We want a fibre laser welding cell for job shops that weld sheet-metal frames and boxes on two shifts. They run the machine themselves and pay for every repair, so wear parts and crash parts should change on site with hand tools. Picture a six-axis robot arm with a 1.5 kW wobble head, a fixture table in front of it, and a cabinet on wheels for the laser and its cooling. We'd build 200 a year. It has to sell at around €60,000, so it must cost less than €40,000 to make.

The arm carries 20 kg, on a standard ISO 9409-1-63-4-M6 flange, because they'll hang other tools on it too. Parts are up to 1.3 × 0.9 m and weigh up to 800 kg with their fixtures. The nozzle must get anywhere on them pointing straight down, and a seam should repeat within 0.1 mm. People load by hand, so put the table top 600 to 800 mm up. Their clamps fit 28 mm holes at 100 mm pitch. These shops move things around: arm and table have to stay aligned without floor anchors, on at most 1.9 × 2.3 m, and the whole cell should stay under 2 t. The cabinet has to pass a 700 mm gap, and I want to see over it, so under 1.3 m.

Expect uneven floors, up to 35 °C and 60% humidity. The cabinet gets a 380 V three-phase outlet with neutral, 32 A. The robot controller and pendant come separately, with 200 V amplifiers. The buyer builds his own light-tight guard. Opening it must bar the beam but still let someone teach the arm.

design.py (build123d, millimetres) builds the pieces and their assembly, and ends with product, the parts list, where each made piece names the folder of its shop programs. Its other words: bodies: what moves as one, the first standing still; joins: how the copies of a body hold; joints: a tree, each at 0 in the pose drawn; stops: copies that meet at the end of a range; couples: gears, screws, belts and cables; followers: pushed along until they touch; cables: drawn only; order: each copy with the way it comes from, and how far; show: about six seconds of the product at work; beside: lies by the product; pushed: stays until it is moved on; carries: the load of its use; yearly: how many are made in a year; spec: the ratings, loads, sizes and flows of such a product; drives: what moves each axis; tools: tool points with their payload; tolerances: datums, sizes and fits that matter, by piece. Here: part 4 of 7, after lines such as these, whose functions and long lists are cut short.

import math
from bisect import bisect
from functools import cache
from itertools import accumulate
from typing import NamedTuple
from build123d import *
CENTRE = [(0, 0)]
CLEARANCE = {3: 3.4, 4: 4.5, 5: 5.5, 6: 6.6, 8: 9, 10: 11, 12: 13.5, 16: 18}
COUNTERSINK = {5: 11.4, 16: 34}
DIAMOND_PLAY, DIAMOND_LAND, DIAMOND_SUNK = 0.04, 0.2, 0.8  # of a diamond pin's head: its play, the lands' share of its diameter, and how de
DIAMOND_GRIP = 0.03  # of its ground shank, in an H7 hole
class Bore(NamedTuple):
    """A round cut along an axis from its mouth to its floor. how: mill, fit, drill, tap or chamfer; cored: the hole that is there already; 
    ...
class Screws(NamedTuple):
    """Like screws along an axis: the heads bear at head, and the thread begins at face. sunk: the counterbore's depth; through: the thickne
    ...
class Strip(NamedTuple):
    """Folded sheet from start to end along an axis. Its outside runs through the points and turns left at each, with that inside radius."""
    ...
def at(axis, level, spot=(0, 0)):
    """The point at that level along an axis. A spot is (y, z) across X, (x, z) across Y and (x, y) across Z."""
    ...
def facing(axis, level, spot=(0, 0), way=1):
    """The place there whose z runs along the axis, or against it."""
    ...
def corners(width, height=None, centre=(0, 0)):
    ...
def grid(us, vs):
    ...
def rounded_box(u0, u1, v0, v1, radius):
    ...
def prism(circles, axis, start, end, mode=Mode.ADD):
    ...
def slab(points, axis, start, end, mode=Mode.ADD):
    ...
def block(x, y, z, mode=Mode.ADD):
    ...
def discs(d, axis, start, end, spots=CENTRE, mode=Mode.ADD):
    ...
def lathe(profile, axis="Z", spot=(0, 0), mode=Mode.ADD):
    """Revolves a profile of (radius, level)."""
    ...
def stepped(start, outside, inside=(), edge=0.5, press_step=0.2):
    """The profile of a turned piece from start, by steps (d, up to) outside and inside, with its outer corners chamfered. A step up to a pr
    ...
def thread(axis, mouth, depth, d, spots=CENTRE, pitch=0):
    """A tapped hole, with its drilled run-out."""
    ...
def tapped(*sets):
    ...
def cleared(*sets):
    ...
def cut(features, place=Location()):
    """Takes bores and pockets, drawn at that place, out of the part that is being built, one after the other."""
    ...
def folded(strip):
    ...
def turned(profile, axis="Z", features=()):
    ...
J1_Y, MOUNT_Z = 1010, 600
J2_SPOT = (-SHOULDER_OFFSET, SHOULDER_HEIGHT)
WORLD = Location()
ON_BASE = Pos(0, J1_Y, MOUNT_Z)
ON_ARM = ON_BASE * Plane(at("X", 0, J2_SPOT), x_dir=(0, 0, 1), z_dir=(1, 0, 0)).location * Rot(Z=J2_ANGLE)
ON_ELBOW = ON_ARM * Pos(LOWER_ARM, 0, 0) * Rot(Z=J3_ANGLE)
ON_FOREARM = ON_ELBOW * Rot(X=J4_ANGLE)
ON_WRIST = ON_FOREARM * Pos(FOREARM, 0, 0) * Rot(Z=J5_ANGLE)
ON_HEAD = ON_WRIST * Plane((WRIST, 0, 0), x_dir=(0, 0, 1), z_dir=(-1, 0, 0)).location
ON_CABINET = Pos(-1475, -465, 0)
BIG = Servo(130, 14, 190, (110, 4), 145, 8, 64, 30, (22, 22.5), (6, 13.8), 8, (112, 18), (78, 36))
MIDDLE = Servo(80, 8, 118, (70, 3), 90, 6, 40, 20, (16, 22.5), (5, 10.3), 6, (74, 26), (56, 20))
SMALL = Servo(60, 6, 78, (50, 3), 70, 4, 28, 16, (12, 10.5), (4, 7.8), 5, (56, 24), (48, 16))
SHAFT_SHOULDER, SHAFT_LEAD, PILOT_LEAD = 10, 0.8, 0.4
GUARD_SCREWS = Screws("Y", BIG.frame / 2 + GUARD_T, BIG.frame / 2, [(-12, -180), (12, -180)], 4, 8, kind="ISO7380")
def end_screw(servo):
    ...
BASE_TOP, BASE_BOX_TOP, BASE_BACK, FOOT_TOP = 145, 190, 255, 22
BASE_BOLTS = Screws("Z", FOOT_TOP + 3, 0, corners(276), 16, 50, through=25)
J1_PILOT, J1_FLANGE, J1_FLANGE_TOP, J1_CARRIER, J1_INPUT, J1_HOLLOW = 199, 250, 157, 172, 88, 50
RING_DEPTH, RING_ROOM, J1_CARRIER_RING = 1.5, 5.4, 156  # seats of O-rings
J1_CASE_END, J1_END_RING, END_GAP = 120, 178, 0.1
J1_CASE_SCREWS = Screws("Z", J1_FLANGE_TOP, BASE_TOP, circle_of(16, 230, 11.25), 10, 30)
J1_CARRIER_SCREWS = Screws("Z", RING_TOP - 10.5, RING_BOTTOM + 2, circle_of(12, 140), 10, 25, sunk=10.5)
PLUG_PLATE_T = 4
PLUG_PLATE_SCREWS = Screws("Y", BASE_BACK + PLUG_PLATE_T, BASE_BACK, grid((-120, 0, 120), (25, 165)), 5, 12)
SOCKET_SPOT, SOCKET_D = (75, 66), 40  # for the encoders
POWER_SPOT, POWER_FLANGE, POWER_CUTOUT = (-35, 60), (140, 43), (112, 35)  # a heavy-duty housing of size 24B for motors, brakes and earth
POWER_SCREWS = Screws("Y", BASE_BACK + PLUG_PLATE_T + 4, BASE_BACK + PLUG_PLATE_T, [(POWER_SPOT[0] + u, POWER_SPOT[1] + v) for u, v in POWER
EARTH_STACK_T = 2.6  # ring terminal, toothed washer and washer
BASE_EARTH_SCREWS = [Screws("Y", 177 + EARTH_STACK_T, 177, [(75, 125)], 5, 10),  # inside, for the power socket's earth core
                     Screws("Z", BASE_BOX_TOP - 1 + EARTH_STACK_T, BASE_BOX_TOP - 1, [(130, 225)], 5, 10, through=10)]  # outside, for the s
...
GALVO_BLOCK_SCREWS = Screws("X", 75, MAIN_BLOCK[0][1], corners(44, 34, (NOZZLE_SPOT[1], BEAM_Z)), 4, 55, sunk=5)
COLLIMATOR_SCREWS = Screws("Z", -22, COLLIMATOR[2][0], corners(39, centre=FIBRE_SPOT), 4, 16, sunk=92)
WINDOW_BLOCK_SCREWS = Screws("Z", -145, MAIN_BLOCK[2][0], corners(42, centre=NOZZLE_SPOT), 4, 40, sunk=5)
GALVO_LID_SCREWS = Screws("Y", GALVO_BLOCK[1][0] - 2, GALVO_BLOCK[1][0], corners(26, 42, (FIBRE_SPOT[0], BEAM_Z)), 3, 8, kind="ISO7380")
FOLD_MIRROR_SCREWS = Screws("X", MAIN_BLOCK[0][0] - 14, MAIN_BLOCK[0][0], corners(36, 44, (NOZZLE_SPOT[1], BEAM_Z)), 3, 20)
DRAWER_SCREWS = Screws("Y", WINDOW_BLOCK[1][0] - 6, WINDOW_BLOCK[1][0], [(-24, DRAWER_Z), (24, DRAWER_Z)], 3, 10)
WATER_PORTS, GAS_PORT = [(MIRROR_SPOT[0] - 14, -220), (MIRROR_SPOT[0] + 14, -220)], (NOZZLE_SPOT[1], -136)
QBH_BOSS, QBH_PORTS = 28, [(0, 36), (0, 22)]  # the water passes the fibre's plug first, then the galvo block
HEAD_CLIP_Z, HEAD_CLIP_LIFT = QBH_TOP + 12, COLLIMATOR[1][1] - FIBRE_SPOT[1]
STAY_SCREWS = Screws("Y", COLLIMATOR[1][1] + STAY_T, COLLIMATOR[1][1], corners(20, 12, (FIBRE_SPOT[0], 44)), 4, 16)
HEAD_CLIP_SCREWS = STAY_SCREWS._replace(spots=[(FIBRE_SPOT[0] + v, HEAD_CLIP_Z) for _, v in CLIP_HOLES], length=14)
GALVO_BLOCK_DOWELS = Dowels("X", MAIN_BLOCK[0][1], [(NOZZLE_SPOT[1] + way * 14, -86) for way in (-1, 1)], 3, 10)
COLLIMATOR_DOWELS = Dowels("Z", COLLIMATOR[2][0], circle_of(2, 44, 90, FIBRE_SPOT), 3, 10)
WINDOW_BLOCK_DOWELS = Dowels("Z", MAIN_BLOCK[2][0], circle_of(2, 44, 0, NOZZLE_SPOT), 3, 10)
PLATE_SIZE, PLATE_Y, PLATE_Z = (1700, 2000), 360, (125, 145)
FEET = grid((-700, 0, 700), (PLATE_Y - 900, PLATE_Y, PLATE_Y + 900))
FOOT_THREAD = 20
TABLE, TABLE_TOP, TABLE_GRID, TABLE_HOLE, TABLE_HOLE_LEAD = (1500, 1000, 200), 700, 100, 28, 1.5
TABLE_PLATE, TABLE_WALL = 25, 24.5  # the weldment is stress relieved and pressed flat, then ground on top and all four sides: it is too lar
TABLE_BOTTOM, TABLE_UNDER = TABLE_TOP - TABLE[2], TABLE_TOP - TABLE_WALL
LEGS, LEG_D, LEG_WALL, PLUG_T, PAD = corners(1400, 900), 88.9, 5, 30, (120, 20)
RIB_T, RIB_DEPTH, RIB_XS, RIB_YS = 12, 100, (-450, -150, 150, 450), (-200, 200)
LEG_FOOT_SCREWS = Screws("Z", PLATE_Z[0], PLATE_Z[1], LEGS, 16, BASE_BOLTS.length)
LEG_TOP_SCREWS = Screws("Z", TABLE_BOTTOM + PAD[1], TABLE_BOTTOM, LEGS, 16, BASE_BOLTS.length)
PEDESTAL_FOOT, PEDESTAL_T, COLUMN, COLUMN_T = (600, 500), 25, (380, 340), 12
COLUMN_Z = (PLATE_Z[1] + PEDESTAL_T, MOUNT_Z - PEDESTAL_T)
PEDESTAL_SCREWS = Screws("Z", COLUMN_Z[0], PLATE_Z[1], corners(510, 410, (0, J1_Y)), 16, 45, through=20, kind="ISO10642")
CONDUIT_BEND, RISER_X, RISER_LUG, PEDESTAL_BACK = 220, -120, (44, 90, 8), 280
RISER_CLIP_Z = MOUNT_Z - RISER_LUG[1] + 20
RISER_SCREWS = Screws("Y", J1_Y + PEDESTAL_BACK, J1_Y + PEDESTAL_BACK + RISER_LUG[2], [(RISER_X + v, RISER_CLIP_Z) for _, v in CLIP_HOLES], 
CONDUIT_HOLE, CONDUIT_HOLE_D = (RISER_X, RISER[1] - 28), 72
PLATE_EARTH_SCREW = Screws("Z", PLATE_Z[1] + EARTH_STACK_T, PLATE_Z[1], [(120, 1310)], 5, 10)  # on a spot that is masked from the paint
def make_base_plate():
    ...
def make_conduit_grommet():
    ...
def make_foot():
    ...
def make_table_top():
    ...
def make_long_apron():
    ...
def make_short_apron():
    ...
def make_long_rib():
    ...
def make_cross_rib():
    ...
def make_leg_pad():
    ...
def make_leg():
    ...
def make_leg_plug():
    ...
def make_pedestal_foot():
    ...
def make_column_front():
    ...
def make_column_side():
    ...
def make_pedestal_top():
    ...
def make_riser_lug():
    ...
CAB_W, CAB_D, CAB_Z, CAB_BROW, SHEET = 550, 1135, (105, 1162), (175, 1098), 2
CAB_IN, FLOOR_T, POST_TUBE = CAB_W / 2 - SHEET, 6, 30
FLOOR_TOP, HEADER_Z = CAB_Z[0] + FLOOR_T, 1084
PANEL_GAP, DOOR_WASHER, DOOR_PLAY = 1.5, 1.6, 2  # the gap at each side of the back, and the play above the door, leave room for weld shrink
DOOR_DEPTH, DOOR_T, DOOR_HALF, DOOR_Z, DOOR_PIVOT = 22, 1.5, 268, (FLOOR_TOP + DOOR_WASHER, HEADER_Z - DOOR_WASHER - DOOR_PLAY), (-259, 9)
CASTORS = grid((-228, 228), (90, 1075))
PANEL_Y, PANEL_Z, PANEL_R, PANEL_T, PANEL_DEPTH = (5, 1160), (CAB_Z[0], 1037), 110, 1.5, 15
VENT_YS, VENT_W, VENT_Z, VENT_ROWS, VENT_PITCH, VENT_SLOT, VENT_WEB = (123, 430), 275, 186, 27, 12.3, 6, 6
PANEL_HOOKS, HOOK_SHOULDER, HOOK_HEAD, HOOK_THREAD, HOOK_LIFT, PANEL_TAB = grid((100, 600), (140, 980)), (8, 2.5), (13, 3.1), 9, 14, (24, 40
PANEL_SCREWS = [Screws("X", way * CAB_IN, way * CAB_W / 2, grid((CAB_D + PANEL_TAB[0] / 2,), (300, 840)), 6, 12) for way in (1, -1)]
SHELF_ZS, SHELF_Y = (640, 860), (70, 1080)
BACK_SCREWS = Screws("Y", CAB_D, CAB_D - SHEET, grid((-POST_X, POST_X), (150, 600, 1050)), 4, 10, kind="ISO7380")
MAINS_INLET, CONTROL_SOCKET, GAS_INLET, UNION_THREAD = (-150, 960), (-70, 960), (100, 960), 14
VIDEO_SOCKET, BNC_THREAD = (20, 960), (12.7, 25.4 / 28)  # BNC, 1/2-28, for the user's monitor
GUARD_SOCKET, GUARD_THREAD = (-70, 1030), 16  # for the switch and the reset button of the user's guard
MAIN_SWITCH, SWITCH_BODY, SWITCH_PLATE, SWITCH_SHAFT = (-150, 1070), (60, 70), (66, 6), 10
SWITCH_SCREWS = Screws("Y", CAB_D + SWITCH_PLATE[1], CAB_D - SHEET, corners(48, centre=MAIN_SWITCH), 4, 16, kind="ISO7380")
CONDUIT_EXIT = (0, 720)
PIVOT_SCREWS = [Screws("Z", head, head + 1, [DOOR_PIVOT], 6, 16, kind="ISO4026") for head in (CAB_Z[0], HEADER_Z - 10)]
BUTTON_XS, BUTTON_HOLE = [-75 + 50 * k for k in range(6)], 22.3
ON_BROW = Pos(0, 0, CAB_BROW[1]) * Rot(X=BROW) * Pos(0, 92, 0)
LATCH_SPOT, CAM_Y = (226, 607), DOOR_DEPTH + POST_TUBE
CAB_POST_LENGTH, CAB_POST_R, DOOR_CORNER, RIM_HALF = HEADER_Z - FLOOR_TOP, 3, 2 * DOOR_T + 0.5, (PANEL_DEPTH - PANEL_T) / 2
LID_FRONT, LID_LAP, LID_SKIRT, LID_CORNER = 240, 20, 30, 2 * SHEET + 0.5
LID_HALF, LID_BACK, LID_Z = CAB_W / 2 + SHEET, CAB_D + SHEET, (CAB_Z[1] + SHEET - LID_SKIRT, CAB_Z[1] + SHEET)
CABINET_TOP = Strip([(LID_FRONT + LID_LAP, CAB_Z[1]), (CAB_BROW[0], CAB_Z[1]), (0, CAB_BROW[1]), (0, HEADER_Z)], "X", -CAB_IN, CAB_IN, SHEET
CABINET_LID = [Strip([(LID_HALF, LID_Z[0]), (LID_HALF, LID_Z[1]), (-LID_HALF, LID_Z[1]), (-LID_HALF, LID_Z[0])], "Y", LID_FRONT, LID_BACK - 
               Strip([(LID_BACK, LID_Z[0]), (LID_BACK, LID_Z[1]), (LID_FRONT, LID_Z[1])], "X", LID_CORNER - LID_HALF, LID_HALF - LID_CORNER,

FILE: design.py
SHELF = Strip([(CAB_IN, -25), (CAB_IN, 0), (-CAB_IN, 0), (-CAB_IN, -25)], "Y", *SHELF_Y, SHEET, 2)
DOOR = [Strip([(-DOOR_HALF, DOOR_DEPTH), (-DOOR_HALF, 0), (DOOR_HALF, 0), (DOOR_HALF, DOOR_DEPTH)], "Z", DOOR_Z[0] + DOOR_CORNER, DOOR_Z[1] - DOOR_CORNER, DOOR_T, DOOR_T),
        Strip([(DOOR_DEPTH, DOOR_Z[1]), (0, DOOR_Z[1]), (0, DOOR_Z[0]), (DOOR_DEPTH, DOOR_Z[0])], "X", -DOOR_HALF + DOOR_CORNER, DOOR_HALF - DOOR_CORNER, DOOR_T, DOOR_T)]
PANEL_RIM = Strip([(PANEL_Y[1], PANEL_Z[1]), (PANEL_Y[0], PANEL_Z[1]), (PANEL_Y[0], PANEL_Z[0])], "X", -RIM_HALF, RIM_HALF, PANEL_T, PANEL_R - PANEL_T)


class Unit(NamedTuple):
    """A bought unit that stands on two lugs or four: its middle, size and the level that it stands on"""

    spot: tuple
    size: tuple
    level: float
    screw: int

    @property
    def holes(self):
        across = (0,) if self.size[0] < 70 else (-self.size[0] / 2 + 12, self.size[0] / 2 - 12)
        return grid(across, (-self.size[1] / 2 - 9, self.size[1] / 2 + 9))

    @property
    def screws(self):
        spots = [(self.spot[0] + x, self.spot[1] + y) for x, y in self.holes]
        if self.level == FLOOR_TOP:  # from under the floor, into nuts on the lugs
            return Screws("Z", CAB_Z[0], FLOOR_TOP, spots, self.screw, 16, through=LUG_NUT, kind="ISO7380")
        return Screws("Z", self.level + 3, self.level, spots, self.screw, 8, through=FLOOR_T)


PLATE_LEVEL, LUG_NUT = SHELF_ZS[1] + FLOOR_T, 8
COMPRESSOR, PUMP, TANK = Unit((-120, 520), (170, 170, 300), FLOOR_TOP, 6), Unit((110, 500), (130, 280, 170), FLOOR_TOP, 6), Unit((0, 200), (380, 190, 330), FLOOR_TOP, 6)
CONDENSER = Unit((0, CAB_D - SHEET - 118), (420, 200, 440), FLOOR_TOP, 6)  # its shroud meets the back round the outlet slots, so no hot air returns to the coil
DRIER, EXPANSION_VALVE = Unit((-190, 780), (40, 110, 60), FLOOR_TOP, 6), Unit((-190, 365), (40, 50, 90), FLOOR_TOP, 6)
SUPPLY, GALVO_SUPPLY = Unit((-150, 430), (100, 160, 40), PLATE_LEVEL, 4), Unit((-30, 430), (100, 160, 40), PLATE_LEVEL, 4)
BREAKER, CONTACTOR, SAFETY_RELAY = Unit((-170, 240), (72, 84, 76), PLATE_LEVEL, 4), Unit((-95, 240), (46, 80, 92), PLATE_LEVEL, 4), Unit((-30, 240), (24, 100, 112), PLATE_LEVEL, 4)
BRANCH_BREAKER, GAS_VALVE = Unit((15, 240), (36, 84, 76), PLATE_LEVEL, 4), Unit((140, 450), (34, 50, 76), PLATE_LEVEL, 4)
SECOND_CONTACTOR, GUARD_RELAY, EARTH_BAR = CONTACTOR._replace(spot=(65, 430)), SAFETY_RELAY._replace(spot=(195, 240)), Unit((195, 430), (14, 150, 24), PLATE_LEVEL, 4)
EARTH_WAYS = [14 * k - 63 for k in range(10)]
BYPASS_VALVE, FLOW_SWITCH = Unit((-90, 730), (40, 60, 100), FLOOR_TOP, 6), Unit((10, 770), (30, 70, 80), FLOOR_TOP, 6)
WATER_HEATER = Unit((110, 775), (50, 130, 90), FLOOR_TOP, 6)  # it keeps the head's water above the dew point, so that the fibre's plug and the optics stay dry
CHILLER = (COMPRESSOR, PUMP, TANK, CONDENSER, DRIER, EXPANSION_VALVE, BYPASS_VALVE, FLOW_SWITCH, WATER_HEATER)
ELECTRICS = (SUPPLY, GALVO_SUPPLY, BREAKER, BRANCH_BREAKER, CONTACTOR, SECOND_CONTACTOR, SAFETY_RELAY, GUARD_RELAY, GAS_VALVE, EARTH_BAR)
CHILLER_SCREWS = CHILLER[0].screws._replace(spots=[spot for unit in CHILLER for spot in unit.screws.spots])
ELECTRICS_SCREWS = ELECTRICS[0].screws._replace(spots=[spot for unit in ELECTRICS for spot in unit.screws.spots])
ELECTRIC_PLATE = rounded_box(-220, 220, 150, 560, 6)
ELECTRIC_PLATE_SCREWS = Screws("Z", PLATE_LEVEL, SHELF_ZS[1], corners(410, 380, (0, 355)), 4, 16)  # from above, into rivet nuts in the shelf
SHELF_DRILLED = [Bore("Z", 0, -SHEET - 1, 6, ELECTRIC_PLATE_SCREWS.spots, "drill", lead=0.5)]
EARTH_SCREWS = Screws("Z", PLATE_LEVEL + EARTH_STACK_T, PLATE_LEVEL, [(-210, 314), (-210, 350)], 5, 8, through=FLOOR_T)  # for the core from the earth bar, and the strap to the frame
PANEL_INSIDE, STUD_FLANGE = CAB_W / 2 + PANEL_DEPTH - PANEL_T, 0.8
EARTH_STUDS = [("X", CAB_IN, (980, 600), -1), ("X", -CAB_IN, (980, 600), 1), ("X", -CAB_IN, (110, 930), 1), ("X", PANEL_INSIDE, (900, 495), -1), ("X", -PANEL_INSIDE, (900, 495), 1),
               ("Y", DOOR_T, (-200, 950), 1), ("Y", CAB_D - SHEET, (200, 590), -1)]  # on walls, side panels, door and back, masked from the coating
PLATFORM_STUDS = [("Y", J1_Y + COLUMN[1] / 2, (120, 480), 1), ("Y", J1_Y - COLUMN[1] / 2, (50, 440), -1), ("Y", TABLE[1] / 2 - TABLE_WALL, (50, 530), -1)]  # the same on pedestal and table
SOURCE_SIZE, SOURCE_Y = (440, 720, 133), 500
SOURCE_SCREWS = Screws("Z", SHELF_ZS[0] - SHEET, SHELF_ZS[0], ELECTRIC_PLATE_SCREWS.spots, 5, 12)
SHELF_PORTS, SHELF_PORT_D = [(-150, 980), (150, 980)], 80
BOARD, BOARD_SPOT, BOARD_HOLES, BOARD_LIFT = (120, 80), (110, 250), corners(110, 70), 14
BOARD_MOUNTS = corners(110, 70, BOARD_SPOT)
BOARD_PLUGS = {"supply": (-42, 32), "permit": (-22, 32), "laser": (8, 32), "lamp": (31, 32), "valve": (43, 32), "buttons": (-18, -32), "controller": (22, -32)}
BOARD_SCREWS = Screws("Z", PLATE_LEVEL + BOARD_LIFT + 1.6, PLATE_LEVEL + BOARD_LIFT, BOARD_MOUNTS, 3, 6)
FLOOR_DRILLED = [*cleared(CHILLER_SCREWS), *thread("Z", FLOOR_TOP, -FLOOR_T - 2, 6, [DOOR_PIVOT])]
HEADER_DRILLED = thread("Z", HEADER_Z + FLOOR_T, -FLOOR_T - 2, 6, [DOOR_PIVOT])
ELECTRIC_PLATE_DRILLED = [*tapped(ELECTRICS_SCREWS, EARTH_SCREWS), *cleared(ELECTRIC_PLATE_SCREWS), *thread("Z", PLATE_LEVEL, -FLOOR_T - 1, 3, BOARD_MOUNTS)]
REAR_POST_DRILLED = [Bore("Y", POST_TUBE / 2, POST_TUBE / 2 - 4, 6, [(0, z - FLOOR_TOP) for z in sorted({z for _, z in BACK_SCREWS.spots})], "drill", lead=0.5)]
PANEL_STUD = stepped(0, [(24, PANEL_DEPTH - PANEL_T)], [(5, PANEL_DEPTH - PANEL_T)])
PANEL_STUD_TAP = Bore("Z", 0, PANEL_DEPTH + 1, 6, how="tap", pitch=1)


def make_cabinet_floor():
    with BuildPart() as piece:
        block((-CAB_IN, CAB_IN), (0, CAB_D - SHEET), (CAB_Z[0], FLOOR_TOP))
        discs(CLEARANCE[12], "Z", CAB_Z[0], FLOOR_TOP, CASTORS, Mode.SUBTRACT)
        cut(FLOOR_DRILLED)
    return piece.part


def make_cabinet_wall():
    low = CAB_Z[1] - SHEET - 0.5  # under the lid's bends
    with BuildPart() as piece:
        slab([(0, CAB_Z[0]), (CAB_D, CAB_Z[0]), (CAB_D, low), (LID_FRONT - 0.5, low), (LID_FRONT - 0.5, CAB_Z[1]), (CAB_BROW[0], CAB_Z[1]), (0, CAB_BROW[1])], "X", 0, SHEET)
        for y, z in PANEL_SCREWS[0].spots:
            prism(panel((2 * PANEL_TAB[0], PANEL_TAB[1]), 6, (CAB_D, z)), "X", 0, SHEET)
        prism(rounded_box(120, 1000, 175, 560, 20), "X", 0, SHEET, Mode.SUBTRACT)
        discs(CLEARANCE[6], "X", 0, SHEET, PANEL_SCREWS[0].spots, Mode.SUBTRACT)
        for y, z in PANEL_HOOKS:
            prism([(y, z + rise, HOOK_SHOULDER[0] / 2 + 0.5) for rise in (0.5, HOOK_LIFT)], "X", 0, SHEET, Mode.SUBTRACT)
            discs(HOOK_HEAD[0] + 2, "X", 0, SHEET, [(y, z + HOOK_LIFT)], Mode.SUBTRACT)
    return piece.part


def make_cabinet_post(features=()):
    with BuildPart() as piece:
        with BuildSketch():
            RectangleRounded(POST_TUBE, POST_TUBE, CAB_POST_R)
            RectangleRounded(POST_TUBE - 2 * SHEET, POST_TUBE - 2 * SHEET, CAB_POST_R - SHEET, mode=Mode.SUBTRACT)
        extrude(amount=CAB_POST_LENGTH)
        if features:
            cut(features)
    return piece.part


def make_front_post():
    return make_cabinet_post()

def make_rear_post():
    return make_cabinet_post(REAR_POST_DRILLED)


def make_header():
    with BuildPart() as piece:
        block((-CAB_IN, CAB_IN), (SHEET, 62), (HEADER_Z, HEADER_Z + FLOOR_T))
        cut(HEADER_DRILLED)
    return piece.part


def make_cabinet_top():
    with BuildPart() as piece:
        folded(CABINET_TOP)
        with Locations(*(ON_BROW * Pos(x, 0, 0) for x in BUTTON_XS)):
            Cylinder(BUTTON_HOLE / 2, 4 * SHEET, mode=Mode.SUBTRACT)
    return piece.part


def make_cabinet_lid():
    with BuildPart() as piece:
        for strip in CABINET_LID:
            folded(strip)
    return piece.part


def slots(spots, length, width, plane):
    with BuildSketch(plane) as field:
        for size in sorted(set(length)):
            with Locations(*(spot for spot, own in zip(spots, length) if own == size)):
                SlotOverall(size, width)
    extrude(field.sketch, 2 * SHEET, both=True, mode=Mode.SUBTRACT)


def make_cabinet_back():
    with BuildPart() as piece:
        block((PANEL_GAP - CAB_IN, CAB_IN - PANEL_GAP), (CAB_D - SHEET, CAB_D), (CAB_Z[0], LID_Z[0] - PANEL_GAP))
        outlet = grid((-153, -51, 51, 153), range(134, 550, 16))
        slots(outlet, [95] * len(outlet), 8, Plane.XZ.offset(-CAB_D))
        discs(SOCKET_D + 0.5, "Y", CAB_D - SHEET, CAB_D, [MAINS_INLET, CONTROL_SOCKET], Mode.SUBTRACT)
        discs(UNION_THREAD + 0.5, "Y", CAB_D - SHEET, CAB_D, [GAS_INLET], Mode.SUBTRACT)
        discs(BNC_THREAD[0] + 0.3, "Y", CAB_D - SHEET, CAB_D, [VIDEO_SOCKET], Mode.SUBTRACT)
        discs(50.5, "Y", CAB_D - SHEET, CAB_D, [CONDUIT_EXIT], Mode.SUBTRACT)
        discs(GUARD_THREAD + 0.5, "Y", CAB_D - SHEET, CAB_D, [GUARD_SOCKET], Mode.SUBTRACT)
        discs(SWITCH_SHAFT + 2, "Y", CAB_D - SHEET, CAB_D, [MAIN_SWITCH], Mode.SUBTRACT)
        cut(cleared(BACK_SCREWS, SWITCH_SCREWS))
    return piece.part


def make_rivet_nut():
    """As set, with its small head flush."""
    return turned([(2.1, 0), (3.5, 0), (3, -0.5), (3, -SHEET), (3.8, -SHEET), (3.8, -SHEET - 1), (3, -SHEET - 1), (3, -8), (2, -8), (2, -2.5), (2.1, -2.5)])


def make_earth_stud():
    return turned(stepped(0, [(13, STUD_FLANGE), (5, 12)], edge=0))


def make_gas_union():
    return turned(stepped(-14, [(UNION_THREAD, 0), (19, 4), (12, 14)], [(6, -4), (4, 4), (6, 14)]))


def make_video_socket():
    return turned(stepped(-14, [(BNC_THREAD[0], 0), (16, 3), (9.6, 15)], [(0, 7), (8.3, 15)], 0.4))


def make_guard_socket():
    return turned(stepped(-14, [(GUARD_THREAD, 0), (20, 4), (14, 14)], [(0, 5), (11, 14)], 0.4))


def make_main_switch():
    """z = 0 is the outside of the cabinet's back."""
    with BuildPart() as piece:
        prism(panel((SWITCH_BODY[0],) * 2, 4), "Z", -SHEET - SWITCH_BODY[1], -SHEET)
        discs(SWITCH_SHAFT, "Z", -SHEET, SWITCH_PLATE[1])
        discs(SWITCH_SCREWS.size, "Z", -SHEET, -SHEET - SWITCH_SCREWS.depth, corners(48), Mode.SUBTRACT)
    return piece.part


def make_main_switch_handle():
    side, plate = SWITCH_PLATE
    with BuildPart() as piece:
        prism(panel((side, side), 5), "Z", 0, plate)
        lathe(stepped(plate, [(54, plate + 10)], edge=2))
        prism(panel((12, 50), 5), "Z", plate + 10, plate + 28)
        discs(8, "X", -6, 6, [(y, plate + 20) for y in (-14, 0, 14)], Mode.SUBTRACT)
        discs(SWITCH_SHAFT, "Z", 0, plate, mode=Mode.SUBTRACT)
        discs(CLEARANCE[4], "Z", 0, plate, corners(48), Mode.SUBTRACT)
    return piece.part


def make_shelf():
    with BuildPart() as piece:
        folded(SHELF)
        cut(SHELF_DRILLED)
        discs(SHELF_PORT_D, "Z", -SHEET, 0, SHELF_PORTS, Mode.SUBTRACT)
    return piece.part


def make_shelf_bush():
    r = SHELF_PORT_D / 2
    return turned([(r - 2.5, -8), (r - 0.5, -8), (r + 0.5, -SHEET - 0.3), (r - 0.1, -SHEET - 0.3), (r - 0.1, 0), (r + 4, 0), (r + 4, 2.5), (r - 1.5, 2.5), (r - 2.5, 1.5)])


def make_door():
    with BuildPart() as piece:
        for strip in DOOR:
            folded(strip)
        discs(6.3, "Z", *DOOR_Z, [DOOR_PIVOT], Mode.SUBTRACT)
        discs(BUTTON_HOLE, "Y", 0, DOOR_T, [LATCH_SPOT], Mode.SUBTRACT)
    return piece.part


def make_side_panel():
    """x runs back along the cabinet and y up. Rows of vents alternate between four slots and three with a half at each end."""
    step = (VENT_W + VENT_WEB) / 4
    rows = [[(k * step, (k + 1) * step) for k in range(4)], [(max(k - 0.5, 0) * step, min(k + 0.5, 4) * step) for k in range(5)]]
    vents = [((left + (a + b - VENT_WEB) / 2, VENT_Z + k * VENT_PITCH), round(b - a - VENT_WEB, 3)) for left in VENT_YS for k in range(VENT_ROWS) for a, b in rows[k % 2]]
    with BuildPart() as piece:
        with BuildSketch() as blank:
            Polygon(*((y, z) for y, z in corners(PANEL_Y[1] - PANEL_Y[0], PANEL_Z[1] - PANEL_Z[0], (sum(PANEL_Y) / 2, sum(PANEL_Z) / 2))), align=None)
            fillet(blank.vertices().sort_by_distance((PANEL_Y[0], PANEL_Z[1], 0))[0], PANEL_R)
        extrude(amount=PANEL_T / 2, both=True)
        slots(*zip(*vents), VENT_SLOT, Plane.XY)
    return piece.part


def make_panel_rim():
    with BuildPart() as piece:
        folded(PANEL_RIM)
    return piece.part


def make_panel_stud():
    return turned(PANEL_STUD, features=[PANEL_STUD_TAP])


def make_panel_hook():
    shoulder, head = HOOK_SHOULDER[1], HOOK_SHOULDER[1] + HOOK_HEAD[1]
    with BuildPart() as piece:
        lathe(stepped(-HOOK_THREAD, [(PANEL_STUD_TAP.d, 0), (HOOK_SHOULDER[0], shoulder), (HOOK_HEAD[0], head)], edge=0.3))
        block((-0.8, 0.8), (-7, 7), (head - 1.6, head), Mode.SUBTRACT)
    return piece.part


def make_electric_plate():
    with BuildPart() as piece:
        prism(ELECTRIC_PLATE, "Z", SHELF_ZS[1], PLATE_LEVEL)
        cut(ELECTRIC_PLATE_DRILLED)
    return piece.part


def make_process_board():
    return make_board(BOARD, BOARD_HOLES)


def make_unit(unit):
    w, d, h = unit.size
    with BuildPart() as piece:
        block((-w / 2, w / 2), (-d / 2 - 18, d / 2 + 18), (0, 3))
        if unit is COMPRESSOR:
            lathe([(0, 3), (66, 3), (66, h - 30), (50, h - 8), (0, h)])
            lathe(stepped(90, [(50, 250)], edge=10), spot=(0, 86))
        elif unit is PUMP:
            lathe(stepped(-d / 2, [(w, -d / 2 + 100), (w - 30, d / 2)], edge=6), "Y", (0, h - w / 2 - 20))
            block((-40, 40), (-d / 2 + 20, d / 2 - 20), (3, 50))
            discs(28, "Z", h - 40, h, [(0, -d / 2 + 50)])
            discs(12, "Z", h - 40, h, [(0, -d / 2 + 80)])  # outlet for the head
        elif unit is TANK:
            prism(rounded_box(-w / 2, w / 2, -d / 2, d / 2, 25), "Z", 3, h - 20)
            discs(70, "Z", h - 20, h, [(-110, -30)])
        elif unit is CONDENSER:
            block((-w / 2, w / 2), (-d / 2, 0), (3, h))
            lathe(stepped(0, [(w - 40, d / 2)], [(0, 10), (w - 50, d / 2)], 0), "Y", (0, h / 2))
            discs(120, "Y", 10, d / 2 - 10, [(0, h / 2)])
            for x, z in (((-w / 2, 2 - w / 2), (3, h)), ((w / 2 - 2, w / 2), (3, h)), ((-w / 2, w / 2), (h - 2, h))):  # shroud
                block(x, (0, d / 2 + 18), z)
        elif unit is DRIER:
            lathe(stepped(-d / 2, [(10, 12 - d / 2), (w, d / 2 - 12), (10, d / 2)], edge=4), "Y", (0, h - w / 2))
            block((-12, 12), (-15, 15), (3, h - w / 2))
        elif unit is EXPANSION_VALVE:
            block((-12, 12), (-d / 2, d / 2), (3, h - 25))
            lathe(stepped(h - 25, [(14, h - 12), (w, h)], edge=3))
        elif unit is BYPASS_VALVE or unit is FLOW_SWITCH:  # a body in the line, under a coil or a reed switch
            lathe(stepped(-d / 2, [(14, 10 - d / 2), (26, d / 2 - 10), (14, d / 2)], edge=2), "Y", (0, 40))
            block((-10, 10), (-12, 12), (3, 60))
            prism(panel((w, w), 5), "Z", 60, h)
        elif unit is WATER_HEATER:  # a tube in the line, under the box of its thermostat and cut-out
            lathe(stepped(-d / 2, [(14, 10 - d / 2), (36, d / 2 - 10), (14, d / 2)], edge=2), "Y", (0, 40))
            block((-10, 10), (-30, 30), (3, 60))
            prism(panel((w, 70), 5), "Z", 60, h)
        elif unit is EARTH_BAR:
            block((-w / 2, w / 2), (-d / 2, d / 2), (3, 0.7 * h))
            discs(7, "Z", 0.7 * h, h, [(0, y) for y in EARTH_WAYS])
        else:
            block((-w / 2, w / 2), (-d / 2, d / 2), (3, 0.7 * h))
            block((-w / 2, w / 2), (-d / 2 + 16, d / 2 - 16), (0.7 * h, h))
        if unit in CHILLER:
            discs(14, "Z", 3, LUG_NUT, unit.holes)
        discs(unit.screw if unit in CHILLER else CLEARANCE[unit.screw], "Z", 0, LUG_NUT, unit.holes, Mode.SUBTRACT)
    return piece.part


def make_source():
    w, d, h = SOURCE_SIZE
    with BuildPart() as piece:
        block((-w / 2, w / 2), (SOURCE_Y - d / 2, SOURCE_Y + d / 2), (SHELF_ZS[0], SHELF_ZS[0] + h))
        block((-241, 241), (SOURCE_Y - d / 2 - 4, SOURCE_Y - d / 2), (SHELF_ZS[0], SHELF_ZS[0] + h))
        for x in (-205, 205):
            block((x - 5, x + 5), (SOURCE_Y - d / 2 - 40, SOURCE_Y - d / 2 - 4), (SHELF_ZS[0] + 20, SHELF_ZS[0] + h - 20))
            block((x - 5, x + 5), (SOURCE_Y - d / 2 - 30, SOURCE_Y - d / 2 - 4), (SHELF_ZS[0] + 30, SHELF_ZS[0] + h - 30), Mode.SUBTRACT)
        cut(carrier_holes(SOURCE_SCREWS))
    return piece.part


CASTOR_WHEEL, CASTOR_TRAIL = 75, 28
CASTOR_PEDAL = [(10, 89), (60, 81), (100, 66), (100, 70), (60, 85), (10, 91)]  # y, z; turned out, it still passes a 700 mm gap


def make_castor_fork():
    axle = (CASTOR_TRAIL, CASTOR_WHEEL / 2)
    with BuildPart() as piece:
        prism([(*axle, 11), (16, 84, 10), (-20, 84, 10)], "X", -21, 21)
        block((-17, 17), (-40, 50), (0, 88), Mode.SUBTRACT)
        discs(10, "X", -23, 23, [axle])
        lathe(stepped(92, [(60, CAB_Z[0]), (12, CAB_Z[0] + 20)], edge=1))
    return piece.part


def make_braked_castor_fork():
    """With the pedal of its brake."""
    with BuildPart() as piece:
        add(make_castor_fork())
        slab(CASTOR_PEDAL, "X", -15, 15)
    return piece.part


def make_castor_wheel():
    return turned(stepped(-16.9, [(22, -14), (CASTOR_WHEEL, 14), (22, 16.9)], [(10.06, 16.9)], 3), "X")


def make_button(d, height):
    """A 22 mm panel switch."""
    return turned(stepped(-48, [(19, -14), (22, 0), (29, 7), (18, height - 8), (d, height)], edge=1.5))


def make_key_switch():
    with BuildPart() as piece:
        lathe(stepped(-48, [(19, -14), (22, 0), (29, 8), (20, 16)], edge=1))
        prism([(0, 28, 11)], "Y", -1.2, 1.2)
        block((-4, 4), (-1.2, 1.2), (16, 20))
    return piece.part


def make_latch_body():
    """y is the door's normal."""
    with BuildPart() as piece:
        prism(rounded_box(-15, 15, -55, 55, 10), "Y", -4, 0)
        discs(22, "Y", 0, 24)
        discs(12, "Y", -4, 24, mode=Mode.SUBTRACT)
    return piece.part


def make_latch_handle():
    with BuildPart() as piece:
        prism(rounded_box(-8, 8, -40, 40, 6), "Y", -14, -4.05)
        lathe(stepped(-4.05, [(11.94, 24.05), (16, CAM_Y)], edge=0), "Y")
        block((-4, 4), (CAM_Y, CAM_Y + 2.8), (-4, 4))
        discs(4, "Y", CAM_Y - 10, CAM_Y + 3, mode=Mode.SUBTRACT)
    return piece.part


def make_latch_cam():
    with BuildPart() as piece:
        prism([(0, 0, 10), (30, 0, 7)], "Y", CAM_Y, CAM_Y + 3)
        block((-4.05, 4.05), (CAM_Y, CAM_Y + 3), (-4.05, 4.05), Mode.SUBTRACT)
    return piece.part


# ---------------------------------------------------------------- standard parts


@cache
def make_screw(kind, size, length):
    head = {3: 5.5, 4: 7, 5: 8.5, 6: 10, 8: 13, 10: 16, 12: 18, 16: 24}[size] / 2
    socket = {3: 2.5, 4: 3, 5: 4, 6: 5, 8: 6, 10: 8, 12: 10, 16: 14}[size]
    cone = COUNTERSINK.get(size, 0) / 2
    shank = [(0, -length), (size / 2 - 0.4, -length), (size / 2, 0.4 - length)]
    top, profile = {
        "ISO4762": (size, [(size / 2, 0), (head, 0), (head, 0.9 * size), (head - 0.1 * size, size)]),
        "ISO7380": (0.55 * size, [(size / 2, 0), (0.95 * size, 0), (0.95 * size, 0.08 * size), (0.8 * size, 0.3 * size), (0.42 * size, 0.55 * size)]),
        "ISO10642": (0, [(size / 2, size / 2 - cone), (cone - 0.1, -0.1), (cone - 0.1, 0)]),
        "ISO4026": (0, [(size / 2, 0)]),
    }[kind]
    with BuildPart() as piece:
        lathe([*shank, *profile, (0, top)])
        with BuildSketch(Plane.XY.offset(top)):
            RegularPolygon(socket / 2 * (1 if kind == "ISO4762" else 0.65), 6, major_radius=False)
        extrude(amount=-0.4 * size, mode=Mode.SUBTRACT)
    return piece.part


def make_nut(size, flats, height):
    with BuildPart() as piece:
        with BuildSketch():
            RegularPolygon(flats / 2, 6, major_radius=False)
            Circle(size / 2, mode=Mode.SUBTRACT)
        extrude(amount=height)
    return piece.part


def make_washer(bore, d, thickness):
    return turned(stepped(0, [(d, thickness)], [(bore, thickness)], 0))


def make_spacer(length):
    return make_nut(3, 5.5, length)


def make_stud_spacer():
    with BuildPart() as piece:
        add(make_spacer(BOARD_LIFT))
        discs(3, "Z", -3.5, 6)
    return piece.part


def make_bearing_ring(sizes, outer):
    bore, d, width = sizes
    split = bore + 0.32 * (d - bore)
    return make_washer(split, d, width) if outer else make_washer(bore, split, width)


def make_o_ring(bore, cord=2, stretch=0.2):
    with BuildPart() as piece:
        Torus((bore + cord) / 2 + stretch, cord / 2)
    return piece.part


def make_pin(d, length):
    return turned(stepped(0, [(d, length)], edge=0.1 * d))


def make_diamond_pin(d, length):
    """Its shank is pressed in until it lies sunk under the joint's face, z = 0. Its head is relieved to two lands, which face along y."""
    shank, head = (d + DIAMOND_GRIP) / 2, (d - DIAMOND_PLAY) / 2
    land, edge, end = DIAMOND_LAND * d, 0.1 * d, length / 2
    relief = [(land / 2, d / 2), (0.4 * d, 0), (land / 2, -d / 2), (d, -d / 2), (d, d / 2)]
    with BuildPart() as piece:
        lathe([(shank - edge, -end), (shank, edge - end), (shank, -DIAMOND_SUNK), (head, -DIAMOND_SUNK), (head, end - edge), (head - edge, end), (0, end), (0, -end)])
        for side in (1, -1):
            slab([(side * x, y) for x, y in relief], "Z", -DIAMOND_SUNK, end, Mode.SUBTRACT)
    return piece.part


# ---------------------------------------------------------------- where the copies stand


def motor_place(frame, axis, level, spot, way, turn=0):
    return frame * facing(axis, level, spot, way) * Rot(Z=turn)


J1_MOTOR = motor_place(ON_BASE, "Z", J1_MOTOR_Z, J1_MOTOR_SPOT, -1)
J2_MOTOR = motor_place(ON_BASE, "X", J2_MOTOR_X, J2_SPOT, -1, 180)
J2_ENCODER = J2_MOTOR * Rot(Z=180)
J3_MOTOR = motor_place(ON_ELBOW, "Z", ELBOW_FLOOR, J3_MOTOR_SPOT, -1, 270)
J4_MOTOR = motor_place(ON_ELBOW, "X", J4_MOTOR_X, J4_MOTOR_SPOT, 1, 270)
J5_MOTOR = motor_place(ON_FOREARM, "Z", MOTOR_SEAT, (J5_MOTOR_X, 0), 1, 270)
J6_MOTOR = motor_place(ON_FOREARM, "Z", -MOTOR_SEAT, (J6_MOTOR_X, 0), -1, 270)
SMALL_MOTORS = (J4_MOTOR, J5_MOTOR, J6_MOTOR)
J1_GEAR_PLACE, J3_GEAR_PLACE = ON_BASE * Rot(Z=J1_MESH), ON_ELBOW * Rot(Z=90)
J1_ROTOR, J3_ROTOR = J1_MOTOR * Rot(Z=180 / J1_PINION_TEETH - J1_MESH), J3_MOTOR
SHOULDER = Pos(0, 0, SHAFT_SHOULDER)
J5_INPUT = ON_FOREARM * Pos(*J5_SPOT)
MITRE_PLACES = [ON_WRIST * Rot(X=180), ON_WRIST * Rot(Y=90) * Rot(Z=180 / MITRE_TEETH)]
PULLEYS = [*(motor * SHOULDER for motor in SMALL_MOTORS), J5_INPUT * Pos(0, 0, PULLEY_Z), ON_WRIST * facing("Z", -PULLEY_Z, way=-1)]
J4_PULLEY = ON_ELBOW * facing("X", J4_MOTOR_X + SHAFT_SHOULDER)
MOTOR_PLATES = [motor * Rot(Z=90) for motor in (J5_MOTOR, J6_MOTOR)]
CAN_PLACES = [ON_HEAD * facing("X", GALVO_BLOCK[0][0], (FIBRE_SPOT[1], BEAM_Z), -1), ON_HEAD * facing("Z", GALVO_BLOCK[2][1], MIRROR_SPOT)]
CAMERA_PLACE = ON_HEAD * facing("Z", MAIN_BLOCK[2][1], NOZZLE_SPOT)
NOZZLE_PLACE = ON_HEAD * facing("Z", WINDOW_BLOCK[2][0], NOZZLE_SPOT, -1)
ON_LATCH = ON_CABINET * Pos(at("Y", 0, LATCH_SPOT))
APRON_Z = (TABLE_UNDER + TABLE_BOTTOM) / 2
PANEL_XS = [way * (CAB_W + PANEL_DEPTH - PANEL_T) / 2 for way in (1, -1)]
BUTTONS = [ON_CABINET * ON_BROW * Pos(x, 0, 0) for x in BUTTON_XS]
BACK_PORTS = [ON_CABINET * facing("Y", CAB_D, spot) for spot in (MAINS_INLET, CONTROL_SOCKET, GAS_INLET, VIDEO_SOCKET, GUARD_SOCKET, MAIN_SWITCH)]
STUD_PLACES = [*(ON_CABINET * facing(*stud) for stud in EARTH_STUDS), *(facing(*stud) for stud in PLATFORM_STUDS)]
EARTH_PLACES = [*(ON_CABINET * Pos(*spot, PLATE_LEVEL) for spot in EARTH_SCREWS.spots), *(ON_BASE * facing(s.axis, s.face, s.spots[0]) for s in BASE_EARTH_SCREWS),
                Pos(*PLATE_EARTH_SCREW.spots[0], PLATE_Z[1])]
LUG_PLACES = [*(place * Pos(0, 0, STUD_FLANGE) for place in STUD_PLACES), *EARTH_PLACES]
CONDUIT_GLAND = ON_CABINET * facing("Y", CAB_D, CONDUIT_EXIT)
CELL_BOARD_PLACE = ON_BASE * facing("Y", CELL_BOARD_SCREWS.face, CELL_BOARD_SPOT, -1)
GREASE_PLUGS = [ON_BASE * facing("Y", -127, (0, GREASE_PLUG_Z), -1), ON_ELBOW * facing("Z", ELBOW_PLUG_Z, ELBOW_PLUG),
                *(ON_BASE * facing("Z", J1_GREASE_Z, spot) for spot in J1_GREASE_SPOTS), *(ON_BASE * facing("X", J2_MOTOR_X, spot) for spot in J2_GREASE_SPOTS), ON_ELBOW * facing("Y", J4_FILLER_Y, J4_FILLER)]
SOCKET_PLACE, POWER_PLACE = (ON_BASE * facing("Y", CELL_LID_Y, spot) for spot in (SOCKET_SPOT, POWER_SPOT))
CELL_PLACE = ON_BASE * facing("Y", CELL_LID_Y, CELL_SPOT, -1)
DAMPER_PLACES = [ON_BASE * facing("X", end, DAMPER_SPOT, math.copysign(1, end)) for end in STOP_PIN[0]]
BASE_CLAMP_PLACE = ON_BASE * facing("Z", CABLE_WAY_ROOF, (0, BASE_CLAMP_Y), -1) * Rot(Z=90)
HARNESS_CLAMP_PLACE = ON_BASE * Plane(at("X", HARNESS_CLAMP_SCREW.face, HARNESS_CLAMP_SCREW.spots[0]), x_dir=HARNESS_WAY, z_dir=(-1, 0, 0)).location
J4_CLAMP_PLACE = ON_ELBOW * facing("Z", J4_CLAMP_SCREW.face, J4_CLAMP_SCREW.spots[0])
FOREARM_CLAMP_PLACES = [ON_FOREARM * facing("Y", TOP_SEAT, spot) for spot in FOREARM_CLAMP_SCREWS.spots]
HEAD_CLIP_PLACE = ON_HEAD * facing("Y", STAY_SCREWS.face, (FIBRE_SPOT[0], HEAD_CLIP_Z), -1) * Rot(Z=90)
RISER_CLIP_PLACE = facing("Y", RISER_SCREWS.face, (RISER_X, RISER_CLIP_Z)) * Rot(Z=90)
FIBRE_PLACE = ON_HEAD * Pos(*FIBRE_SPOT, COLLIMATOR[2][1])
FITTINGS = [*(ON_HEAD * facing("Z", GALVO_BLOCK[2][0], spot, -1) for spot in WATER_PORTS), ON_HEAD * facing("X", WINDOW_BLOCK[0][0], GAS_PORT, -1), *(FIBRE_PLACE * facing("X", QBH_BOSS, spot) for spot in QBH_PORTS)]

# Each set of screws: its name, and the frames and sets that place it. Those of the reducers are of class 12.9.
# Screws of the arm, head, chiller and door are set with thread locker; plugs, motor flanges, the trunnion, the case of J6 and the arm's covers with sealant
SCREWS = {
    "Leg foot screw": [(WORLD, LEG_FOOT_SCREWS)], "Leg top screw": [(WORLD, LEG_TOP_SCREWS)], "Pedestal screw": [(WORLD, PEDESTAL_SCREWS)],
    "Base bolt": [(ON_BASE, BASE_BOLTS)], "Plug plate screw": [(ON_BASE, PLUG_PLATE_SCREWS)], "Cell spacer screw": [(ON_BASE, CELL_SPACER_SCREWS)], "Cell board screw": [(ON_BASE, CELL_BOARD_SCREWS)],
    "Cell clip screw": [(ON_BASE, CELL_CLIP_SCREWS)], "Cell lid screw": [(ON_BASE, CELL_LID_SCREWS)], "Power socket screw": [(ON_BASE, POWER_SCREWS)], "Base earth screw": [*((ON_BASE, s) for s in BASE_EARTH_SCREWS), (WORLD, PLATE_EARTH_SCREW)],
    "Base clamp screw": [(ON_BASE, BASE_CLAMP_SCREWS)], "Harness clamp screw": [(ON_BASE, HARNESS_CLAMP_SCREW)], "Hatch clamp screw": [(ON_ARM * HATCH_PLACE, HATCH_CLAMP_SCREW)],
    "J1 case screw": [(ON_BASE, J1_CASE_SCREWS)], "J1 carrier screw": [(ON_BASE, J1_CARRIER_SCREWS)], "J1 gear screw": [(J1_GEAR_PLACE, J1_GEAR_SCREWS)], "Lug screw": [(ON_BASE, LUG_SCREWS)],
    "Turret screw": [(ON_BASE, TURRET_SCREWS)], "J1 motor screw": [(ON_BASE, J1_MOTOR_SCREWS)], "Guard screw": [(J1_MOTOR, GUARD_SCREWS)], "J1 pinion screw": [(J1_ROTOR * SHOULDER, end_screw(BIG))],
    "J2 case screw": [(ON_BASE, J2_CASE_SCREWS)], "J2 motor screw": [(ON_BASE, J2_MOTOR_SCREWS)], "J2 carrier screw": [(ON_ARM, J2_CARRIER_SCREWS)], "Gland plate screw": [(ON_BASE, GLAND_PLATE_SCREWS)],

    "Cable arm screw": [(ON_BASE, CABLE_ARM_SCREWS)], "Cable cover screw": [(ON_BASE, CABLE_COVER_SCREWS)], "J2 buffer screw": [(ON_BASE, s) for s in J2_BUFFER_SCREWS],
    "Shoulder plate screw": [(ON_ARM, SHOULDER_PLATE_SCREWS)], "Hatch screw": [(ON_ARM * HATCH_PLACE, HATCH_SCREWS)], "Arm cap screw": [(ON_ARM * CAP_PLACE, ARM_CAP_SCREWS)], "J3 carrier screw": [(ON_ARM, J3_CARRIER_SCREWS)],
    "J3 case screw": [(ON_ELBOW, J3_CASE_SCREWS)], "J3 gear screw": [(J3_GEAR_PLACE, J3_GEAR_SCREWS)], "J3 motor screw": [(ON_ELBOW, J3_MOTOR_SCREWS)], "J3 pinion screw": [(J3_ROTOR * SHOULDER, end_screw(MIDDLE))],
    "J3 buffer screw": [(ON_ELBOW, s) for s in J3_BUFFER_SCREWS], "J4 case screw": [(ON_ELBOW, J4_CASE_SCREWS)], "J4 bracket screw": [(ON_ELBOW, J4_BRACKET_SCREWS)], "J4 motor screw": [(ON_ELBOW, J4_MOTOR_SCREWS)],
    "Elbow cover screw": [(ON_ELBOW, ELBOW_COVER_SCREWS)], "Post screw": [(ON_ELBOW, POST_SCREWS)], "Clip screw": [(ON_ELBOW, CLIP_SCREWS)],
    "J4 hub screw": [(ON_FOREARM, J4_HUB_SCREWS)], "Forearm screw": [(ON_FOREARM, FOREARM_SCREWS)], "J5 case screw": [(ON_FOREARM, J5_CASE_SCREWS)],
    "J5 motor screw": [(J5_MOTOR, WRIST_MOTOR_SCREWS)], "J6 motor screw": [(J6_MOTOR, WRIST_MOTOR_SCREWS)], "J5 plate screw": [(ON_FOREARM, PLATE_SCREWS[0])], "J6 plate screw": [(ON_FOREARM, PLATE_SCREWS[1])],
    "Pulley screw": [(place, end_screw(SMALL)) for place in PULLEYS], "Side cover screw": [(ON_FOREARM, s) for s in SIDE_COVER_SCREWS],
    "J5 output screw": [(ON_WRIST, J5_OUTPUT_SCREWS)], "Trunnion screw": [(ON_WRIST, TRUNNION_SCREWS)], "J6 case screw": [(ON_WRIST, J6_CASE_SCREWS)], "Flange screw": [(ON_WRIST, FLANGE_SCREWS)],
    "Bracket screw": [(ON_HEAD, BRACKET_SCREWS)], "Head screw": [(ON_HEAD, HEAD_SCREWS)], "Galvo block screw": [(ON_HEAD, GALVO_BLOCK_SCREWS)], "Collimator screw": [(ON_HEAD, COLLIMATOR_SCREWS)],
    "Window block screw": [(ON_HEAD, WINDOW_BLOCK_SCREWS)], "Galvo lid screw": [(ON_HEAD, GALVO_LID_SCREWS)], "Fold mirror screw": [(ON_HEAD, FOLD_MIRROR_SCREWS)], "Drawer screw": [(ON_HEAD, DRAWER_SCREWS)],
    "Panel screw": [(ON_CABINET, s) for s in PANEL_SCREWS], "Back screw": [(ON_CABINET, BACK_SCREWS)], "Door pivot": [(ON_CABINET, s) for s in PIVOT_SCREWS],
    "Chiller screw": [(ON_CABINET, CHILLER_SCREWS)], "Source screw": [(ON_CABINET, SOURCE_SCREWS)], "Electrics screw": [(ON_CABINET, ELECTRICS_SCREWS)],
    "Electric plate screw": [(ON_CABINET, ELECTRIC_PLATE_SCREWS)], "Board screw": [(ON_CABINET, BOARD_SCREWS)], "Earth screw": [(ON_CABINET, EARTH_SCREWS)],
    "Cam screw": [(ON_LATCH, Screws("Y", CAM_Y + 4, CAM_Y + 3, CENTRE, 4, 10))],
    "Main switch screw": [(ON_CABINET, SWITCH_SCREWS)], "Riser clip screw": [(WORLD, RISER_SCREWS)], "Stay screw": [(ON_HEAD, STAY_SCREWS)], "Head clip screw": [(ON_HEAD, HEAD_CLIP_SCREWS)],
    "Chamber cover screw": [(ON_BASE, CHAMBER_SCREWS)], "Scribe plate screw": [(ON_BASE, SCRIBE_SCREWS)], "J4 clamp screw": [(ON_ELBOW, J4_CLAMP_SCREW)],
    "Top cover screw": [(ON_FOREARM, TOP_COVER_SCREWS)], "Forearm clamp screw": [(ON_FOREARM, FOREARM_CLAMP_SCREWS)],
}


def pin_pair(name, frame, pins, piece, out):
    """A round dowel that centres the joint, and a diamond pin that clocks it."""
    centre, far = pins.spots
    return {f"{name} dowel": (frame, pins._replace(spots=[centre]), piece, out), f"{name} diamond pin": (frame, pins._replace(spots=[far], pilot=centre), piece, out)}


# Each set of dowels: its frame, the piece that it is pressed into, and the way that it stands out of it
DOWELS = {
    **pin_pair("Base", ON_BASE, BASE_DOWELS, "Pedestal top", 1), "J1 dowel": (ON_BASE, J1_DOWEL, "J1 reducer carrier", 1), "Turret dowel": (ON_BASE, TURRET_DOWEL, "Turret ring", 1),
    "J2 dowel": (ON_ARM, J2_DOWEL, "J2 reducer carrier", -1), "J3 dowel": (ON_ARM, J3_DOWEL, "J3 reducer carrier", -1), "J4 dowel": (ON_FOREARM, J4_DOWEL, "J4 hub", -1),
    "Forearm dowel": (ON_FOREARM, FOREARM_DOWEL, "J4 hub", 1), "J5 dowel": (ON_WRIST, J5_DOWEL, "Wrist", 1), "J6 dowel": (ON_WRIST, J6_DOWEL, "Tool flange", -1),
    **pin_pair("Galvo block", ON_HEAD, GALVO_BLOCK_DOWELS, "Main block", 1), **pin_pair("Collimator", ON_HEAD, COLLIMATOR_DOWELS, "Galvo block", 1), **pin_pair("Window block", ON_HEAD, WINDOW_BLOCK_DOWELS, "Main block", -1),
    "Lug dowel": (ON_BASE, LUG_DOWELS, "Stop lug", 1), "Cable arm dowel": (ON_BASE, CABLE_ARM_DOWELS, "Turret", -1),
}


def screws(name):
    return [frame * facing(s.axis, s.head, spot, s.out) * make_screw(s.kind, s.size, s.length) for frame, s in SCREWS[name] for spot in s.spots]


def washers(name, bore):
    return [frame * facing(s.axis, s.seat, spot, s.out) * make_washer(bore, *s.washer) for frame, s in SCREWS[name] for spot in s.spots]


def dowels(name):
    frame, pins, _, out = DOWELS[name]
    if pins.pilot:
        pilot, seats = at(pins.axis, pins.face, pins.pilot), [at(pins.axis, pins.face, spot) for spot in pins.spots]
        return [frame * Plane(seat, x_dir=seat - pilot, z_dir=at(pins.axis, out)).location * make_diamond_pin(pins.d, pins.length) for seat in seats]
    return [frame * facing(pins.axis, pins.face - pins.length / 2, spot) * make_pin(pins.d, pins.length) for spot in pins.spots]


def placed(piece, places):
    return [place * piece for place in places]


def upright(spot, z, turn):
    """A flat piece set on edge, its z toward -y before the turn."""
    return Pos(*spot, z) * Rot(Z=turn) * Rot(X=90)


if __name__ == "__main__":
    assembly = Compound(children=[
        WORLD * make_base_plate(),  # Base plate-1
        *placed(make_foot(), [Pos(*spot) for spot in FEET]),  # Levelling foot
        *placed(make_nut(FOOT_THREAD, 30, 10), [facing("Z", PLATE_Z[0], spot, -1) for spot in FEET]),  # Foot nut
        Pos(*CONDUIT_HOLE) * make_conduit_grommet(),  # Conduit grommet-1
        Pos(0, 0, TABLE_UNDER) * make_table_top(),  # Table top-1
        *placed(make_long_apron(), [upright((0, way * (TABLE[1] / 2 - TABLE_WALL)), APRON_Z, 90 + 90 * way) for way in (-1, 1)]),  # Long apron
        *placed(make_short_apron(), [upright((way * (TABLE[0] / 2 - TABLE_WALL), 0), APRON_Z, 90 * way) for way in (-1, 1)]),  # Short apron
        *placed(make_long_rib(), [upright((0, y), TABLE_UNDER - RIB_DEPTH / 2, 0) * Rot(X=180) for y in RIB_YS]),  # Long rib
        *placed(make_cross_rib(), [upright((x, 0), TABLE_UNDER - RIB_DEPTH / 2, 90) for x in RIB_XS]),  # Cross rib
        *placed(make_leg_pad(), [Pos(*spot, TABLE_BOTTOM) * Rot(Z=180 + 90 * k) for k, spot in enumerate(LEGS)]),  # Leg pad
        *placed(make_leg(), [Pos(*spot, PLATE_Z[1]) for spot in LEGS]),  # Leg
        *placed(make_leg_plug(), [facing("Z", level, spot, way) for spot in LEGS for level, way in ((PLATE_Z[1], 1), (TABLE_BOTTOM, -1))]),  # Leg plug
        WORLD * make_pedestal_foot(),  # Pedestal foot-1
        *placed(make_column_front(), [upright((0, J1_Y + way * (COLUMN[1] / 2 - COLUMN_T)), COLUMN_Z[0], 90 + 90 * way) for way in (-1, 1)]),  # Column front
        *placed(make_column_side(), [upright((way * (COLUMN[0] / 2 - COLUMN_T), J1_Y), COLUMN_Z[0], 90 * way) for way in (-1, 1)]),  # Column side
        ON_BASE * make_pedestal_top(),  # Pedestal top-1
        WORLD * make_riser_lug(),  # Riser lug-1
        ON_BASE * make_base(),  # Base-1
        *placed(make_washer(17, 30, 3), [ON_BASE * Pos(*spot, FOOT_TOP) for spot in BASE_BOLTS.spots]),  # Base washer
        *placed(make_screw("ISO4026", 10, 8), GREASE_PLUGS),  # Grease plug
        *placed(make_screw("ISO4026", 8, 8), [ON_BASE * Pos(*spot, BASE_BOX_TOP) for spot in FIXTURE_SPOTS]),  # Fixture hole plug
        BASE_CLAMP_PLACE * make_base_clamp(),  # Base clamp-1
        ON_BASE * make_plug_plate(),  # Plug plate-1
        POWER_PLACE * make_power_socket(),  # Power socket-1
        *placed(make_socket(), [SOCKET_PLACE, BACK_PORTS[1]]),  # Socket
        *placed(make_nut(SOCKET_D, 46, 6), [place * Pos(0, 0, -wall - 6) for places, wall in (([SOCKET_PLACE], PLUG_PLATE_T), (BACK_PORTS[:2], SHEET)) for place in places]),  # Socket nut
        ON_BASE * make_cell_lid(),  # Cell lid-1
        CELL_PLACE * make_cell_clip(),  # Cell clip-1
        CELL_PLACE * make_cell(),  # Cell-1
        *placed(make_spacer(CELL_LID_Y - CELL_BOARD_SCREWS.face), [ON_BASE * facing("Y", CELL_LID_Y, spot, -1) for spot in CELL_BOARD_MOUNTS]),  # Cell spacer
        CELL_BOARD_PLACE * make_cell_board(),  # Cell board-1
        ON_BASE * make_j1_case(),  # J1 reducer case-1
        ON_BASE * make_j1_carrier(),  # J1 reducer carrier-1
        J1_GEAR_PLACE * make_j1_input(),  # J1 reducer input-1
        ON_BASE * Pos(0, 0, BASE_TOP - RING_DEPTH / 2) * make_o_ring(J1_PILOT),  # J1 O-ring-1
        ON_BASE * Pos(0, 0, J1_CASE_END - END_GAP + RING_DEPTH / 2) * make_o_ring(J1_END_RING),  # J1 end O-ring-1
        ON_BASE * Pos(0, 0, J1_CARRIER_SCREWS.face - RING_DEPTH / 2) * make_o_ring(J1_CARRIER_RING),  # J1 carrier O-ring-1
        *placed(make_o_ring(BIG.pilot[0]), [place * Pos(0, 0, RING_DEPTH / 2) for place in (J1_MOTOR, J2_MOTOR)]),  # Large motor O-ring
        J3_MOTOR * Pos(0, 0, RING_DEPTH / 2) * make_o_ring(MIDDLE.pilot[0]),  # J3 motor O-ring-1
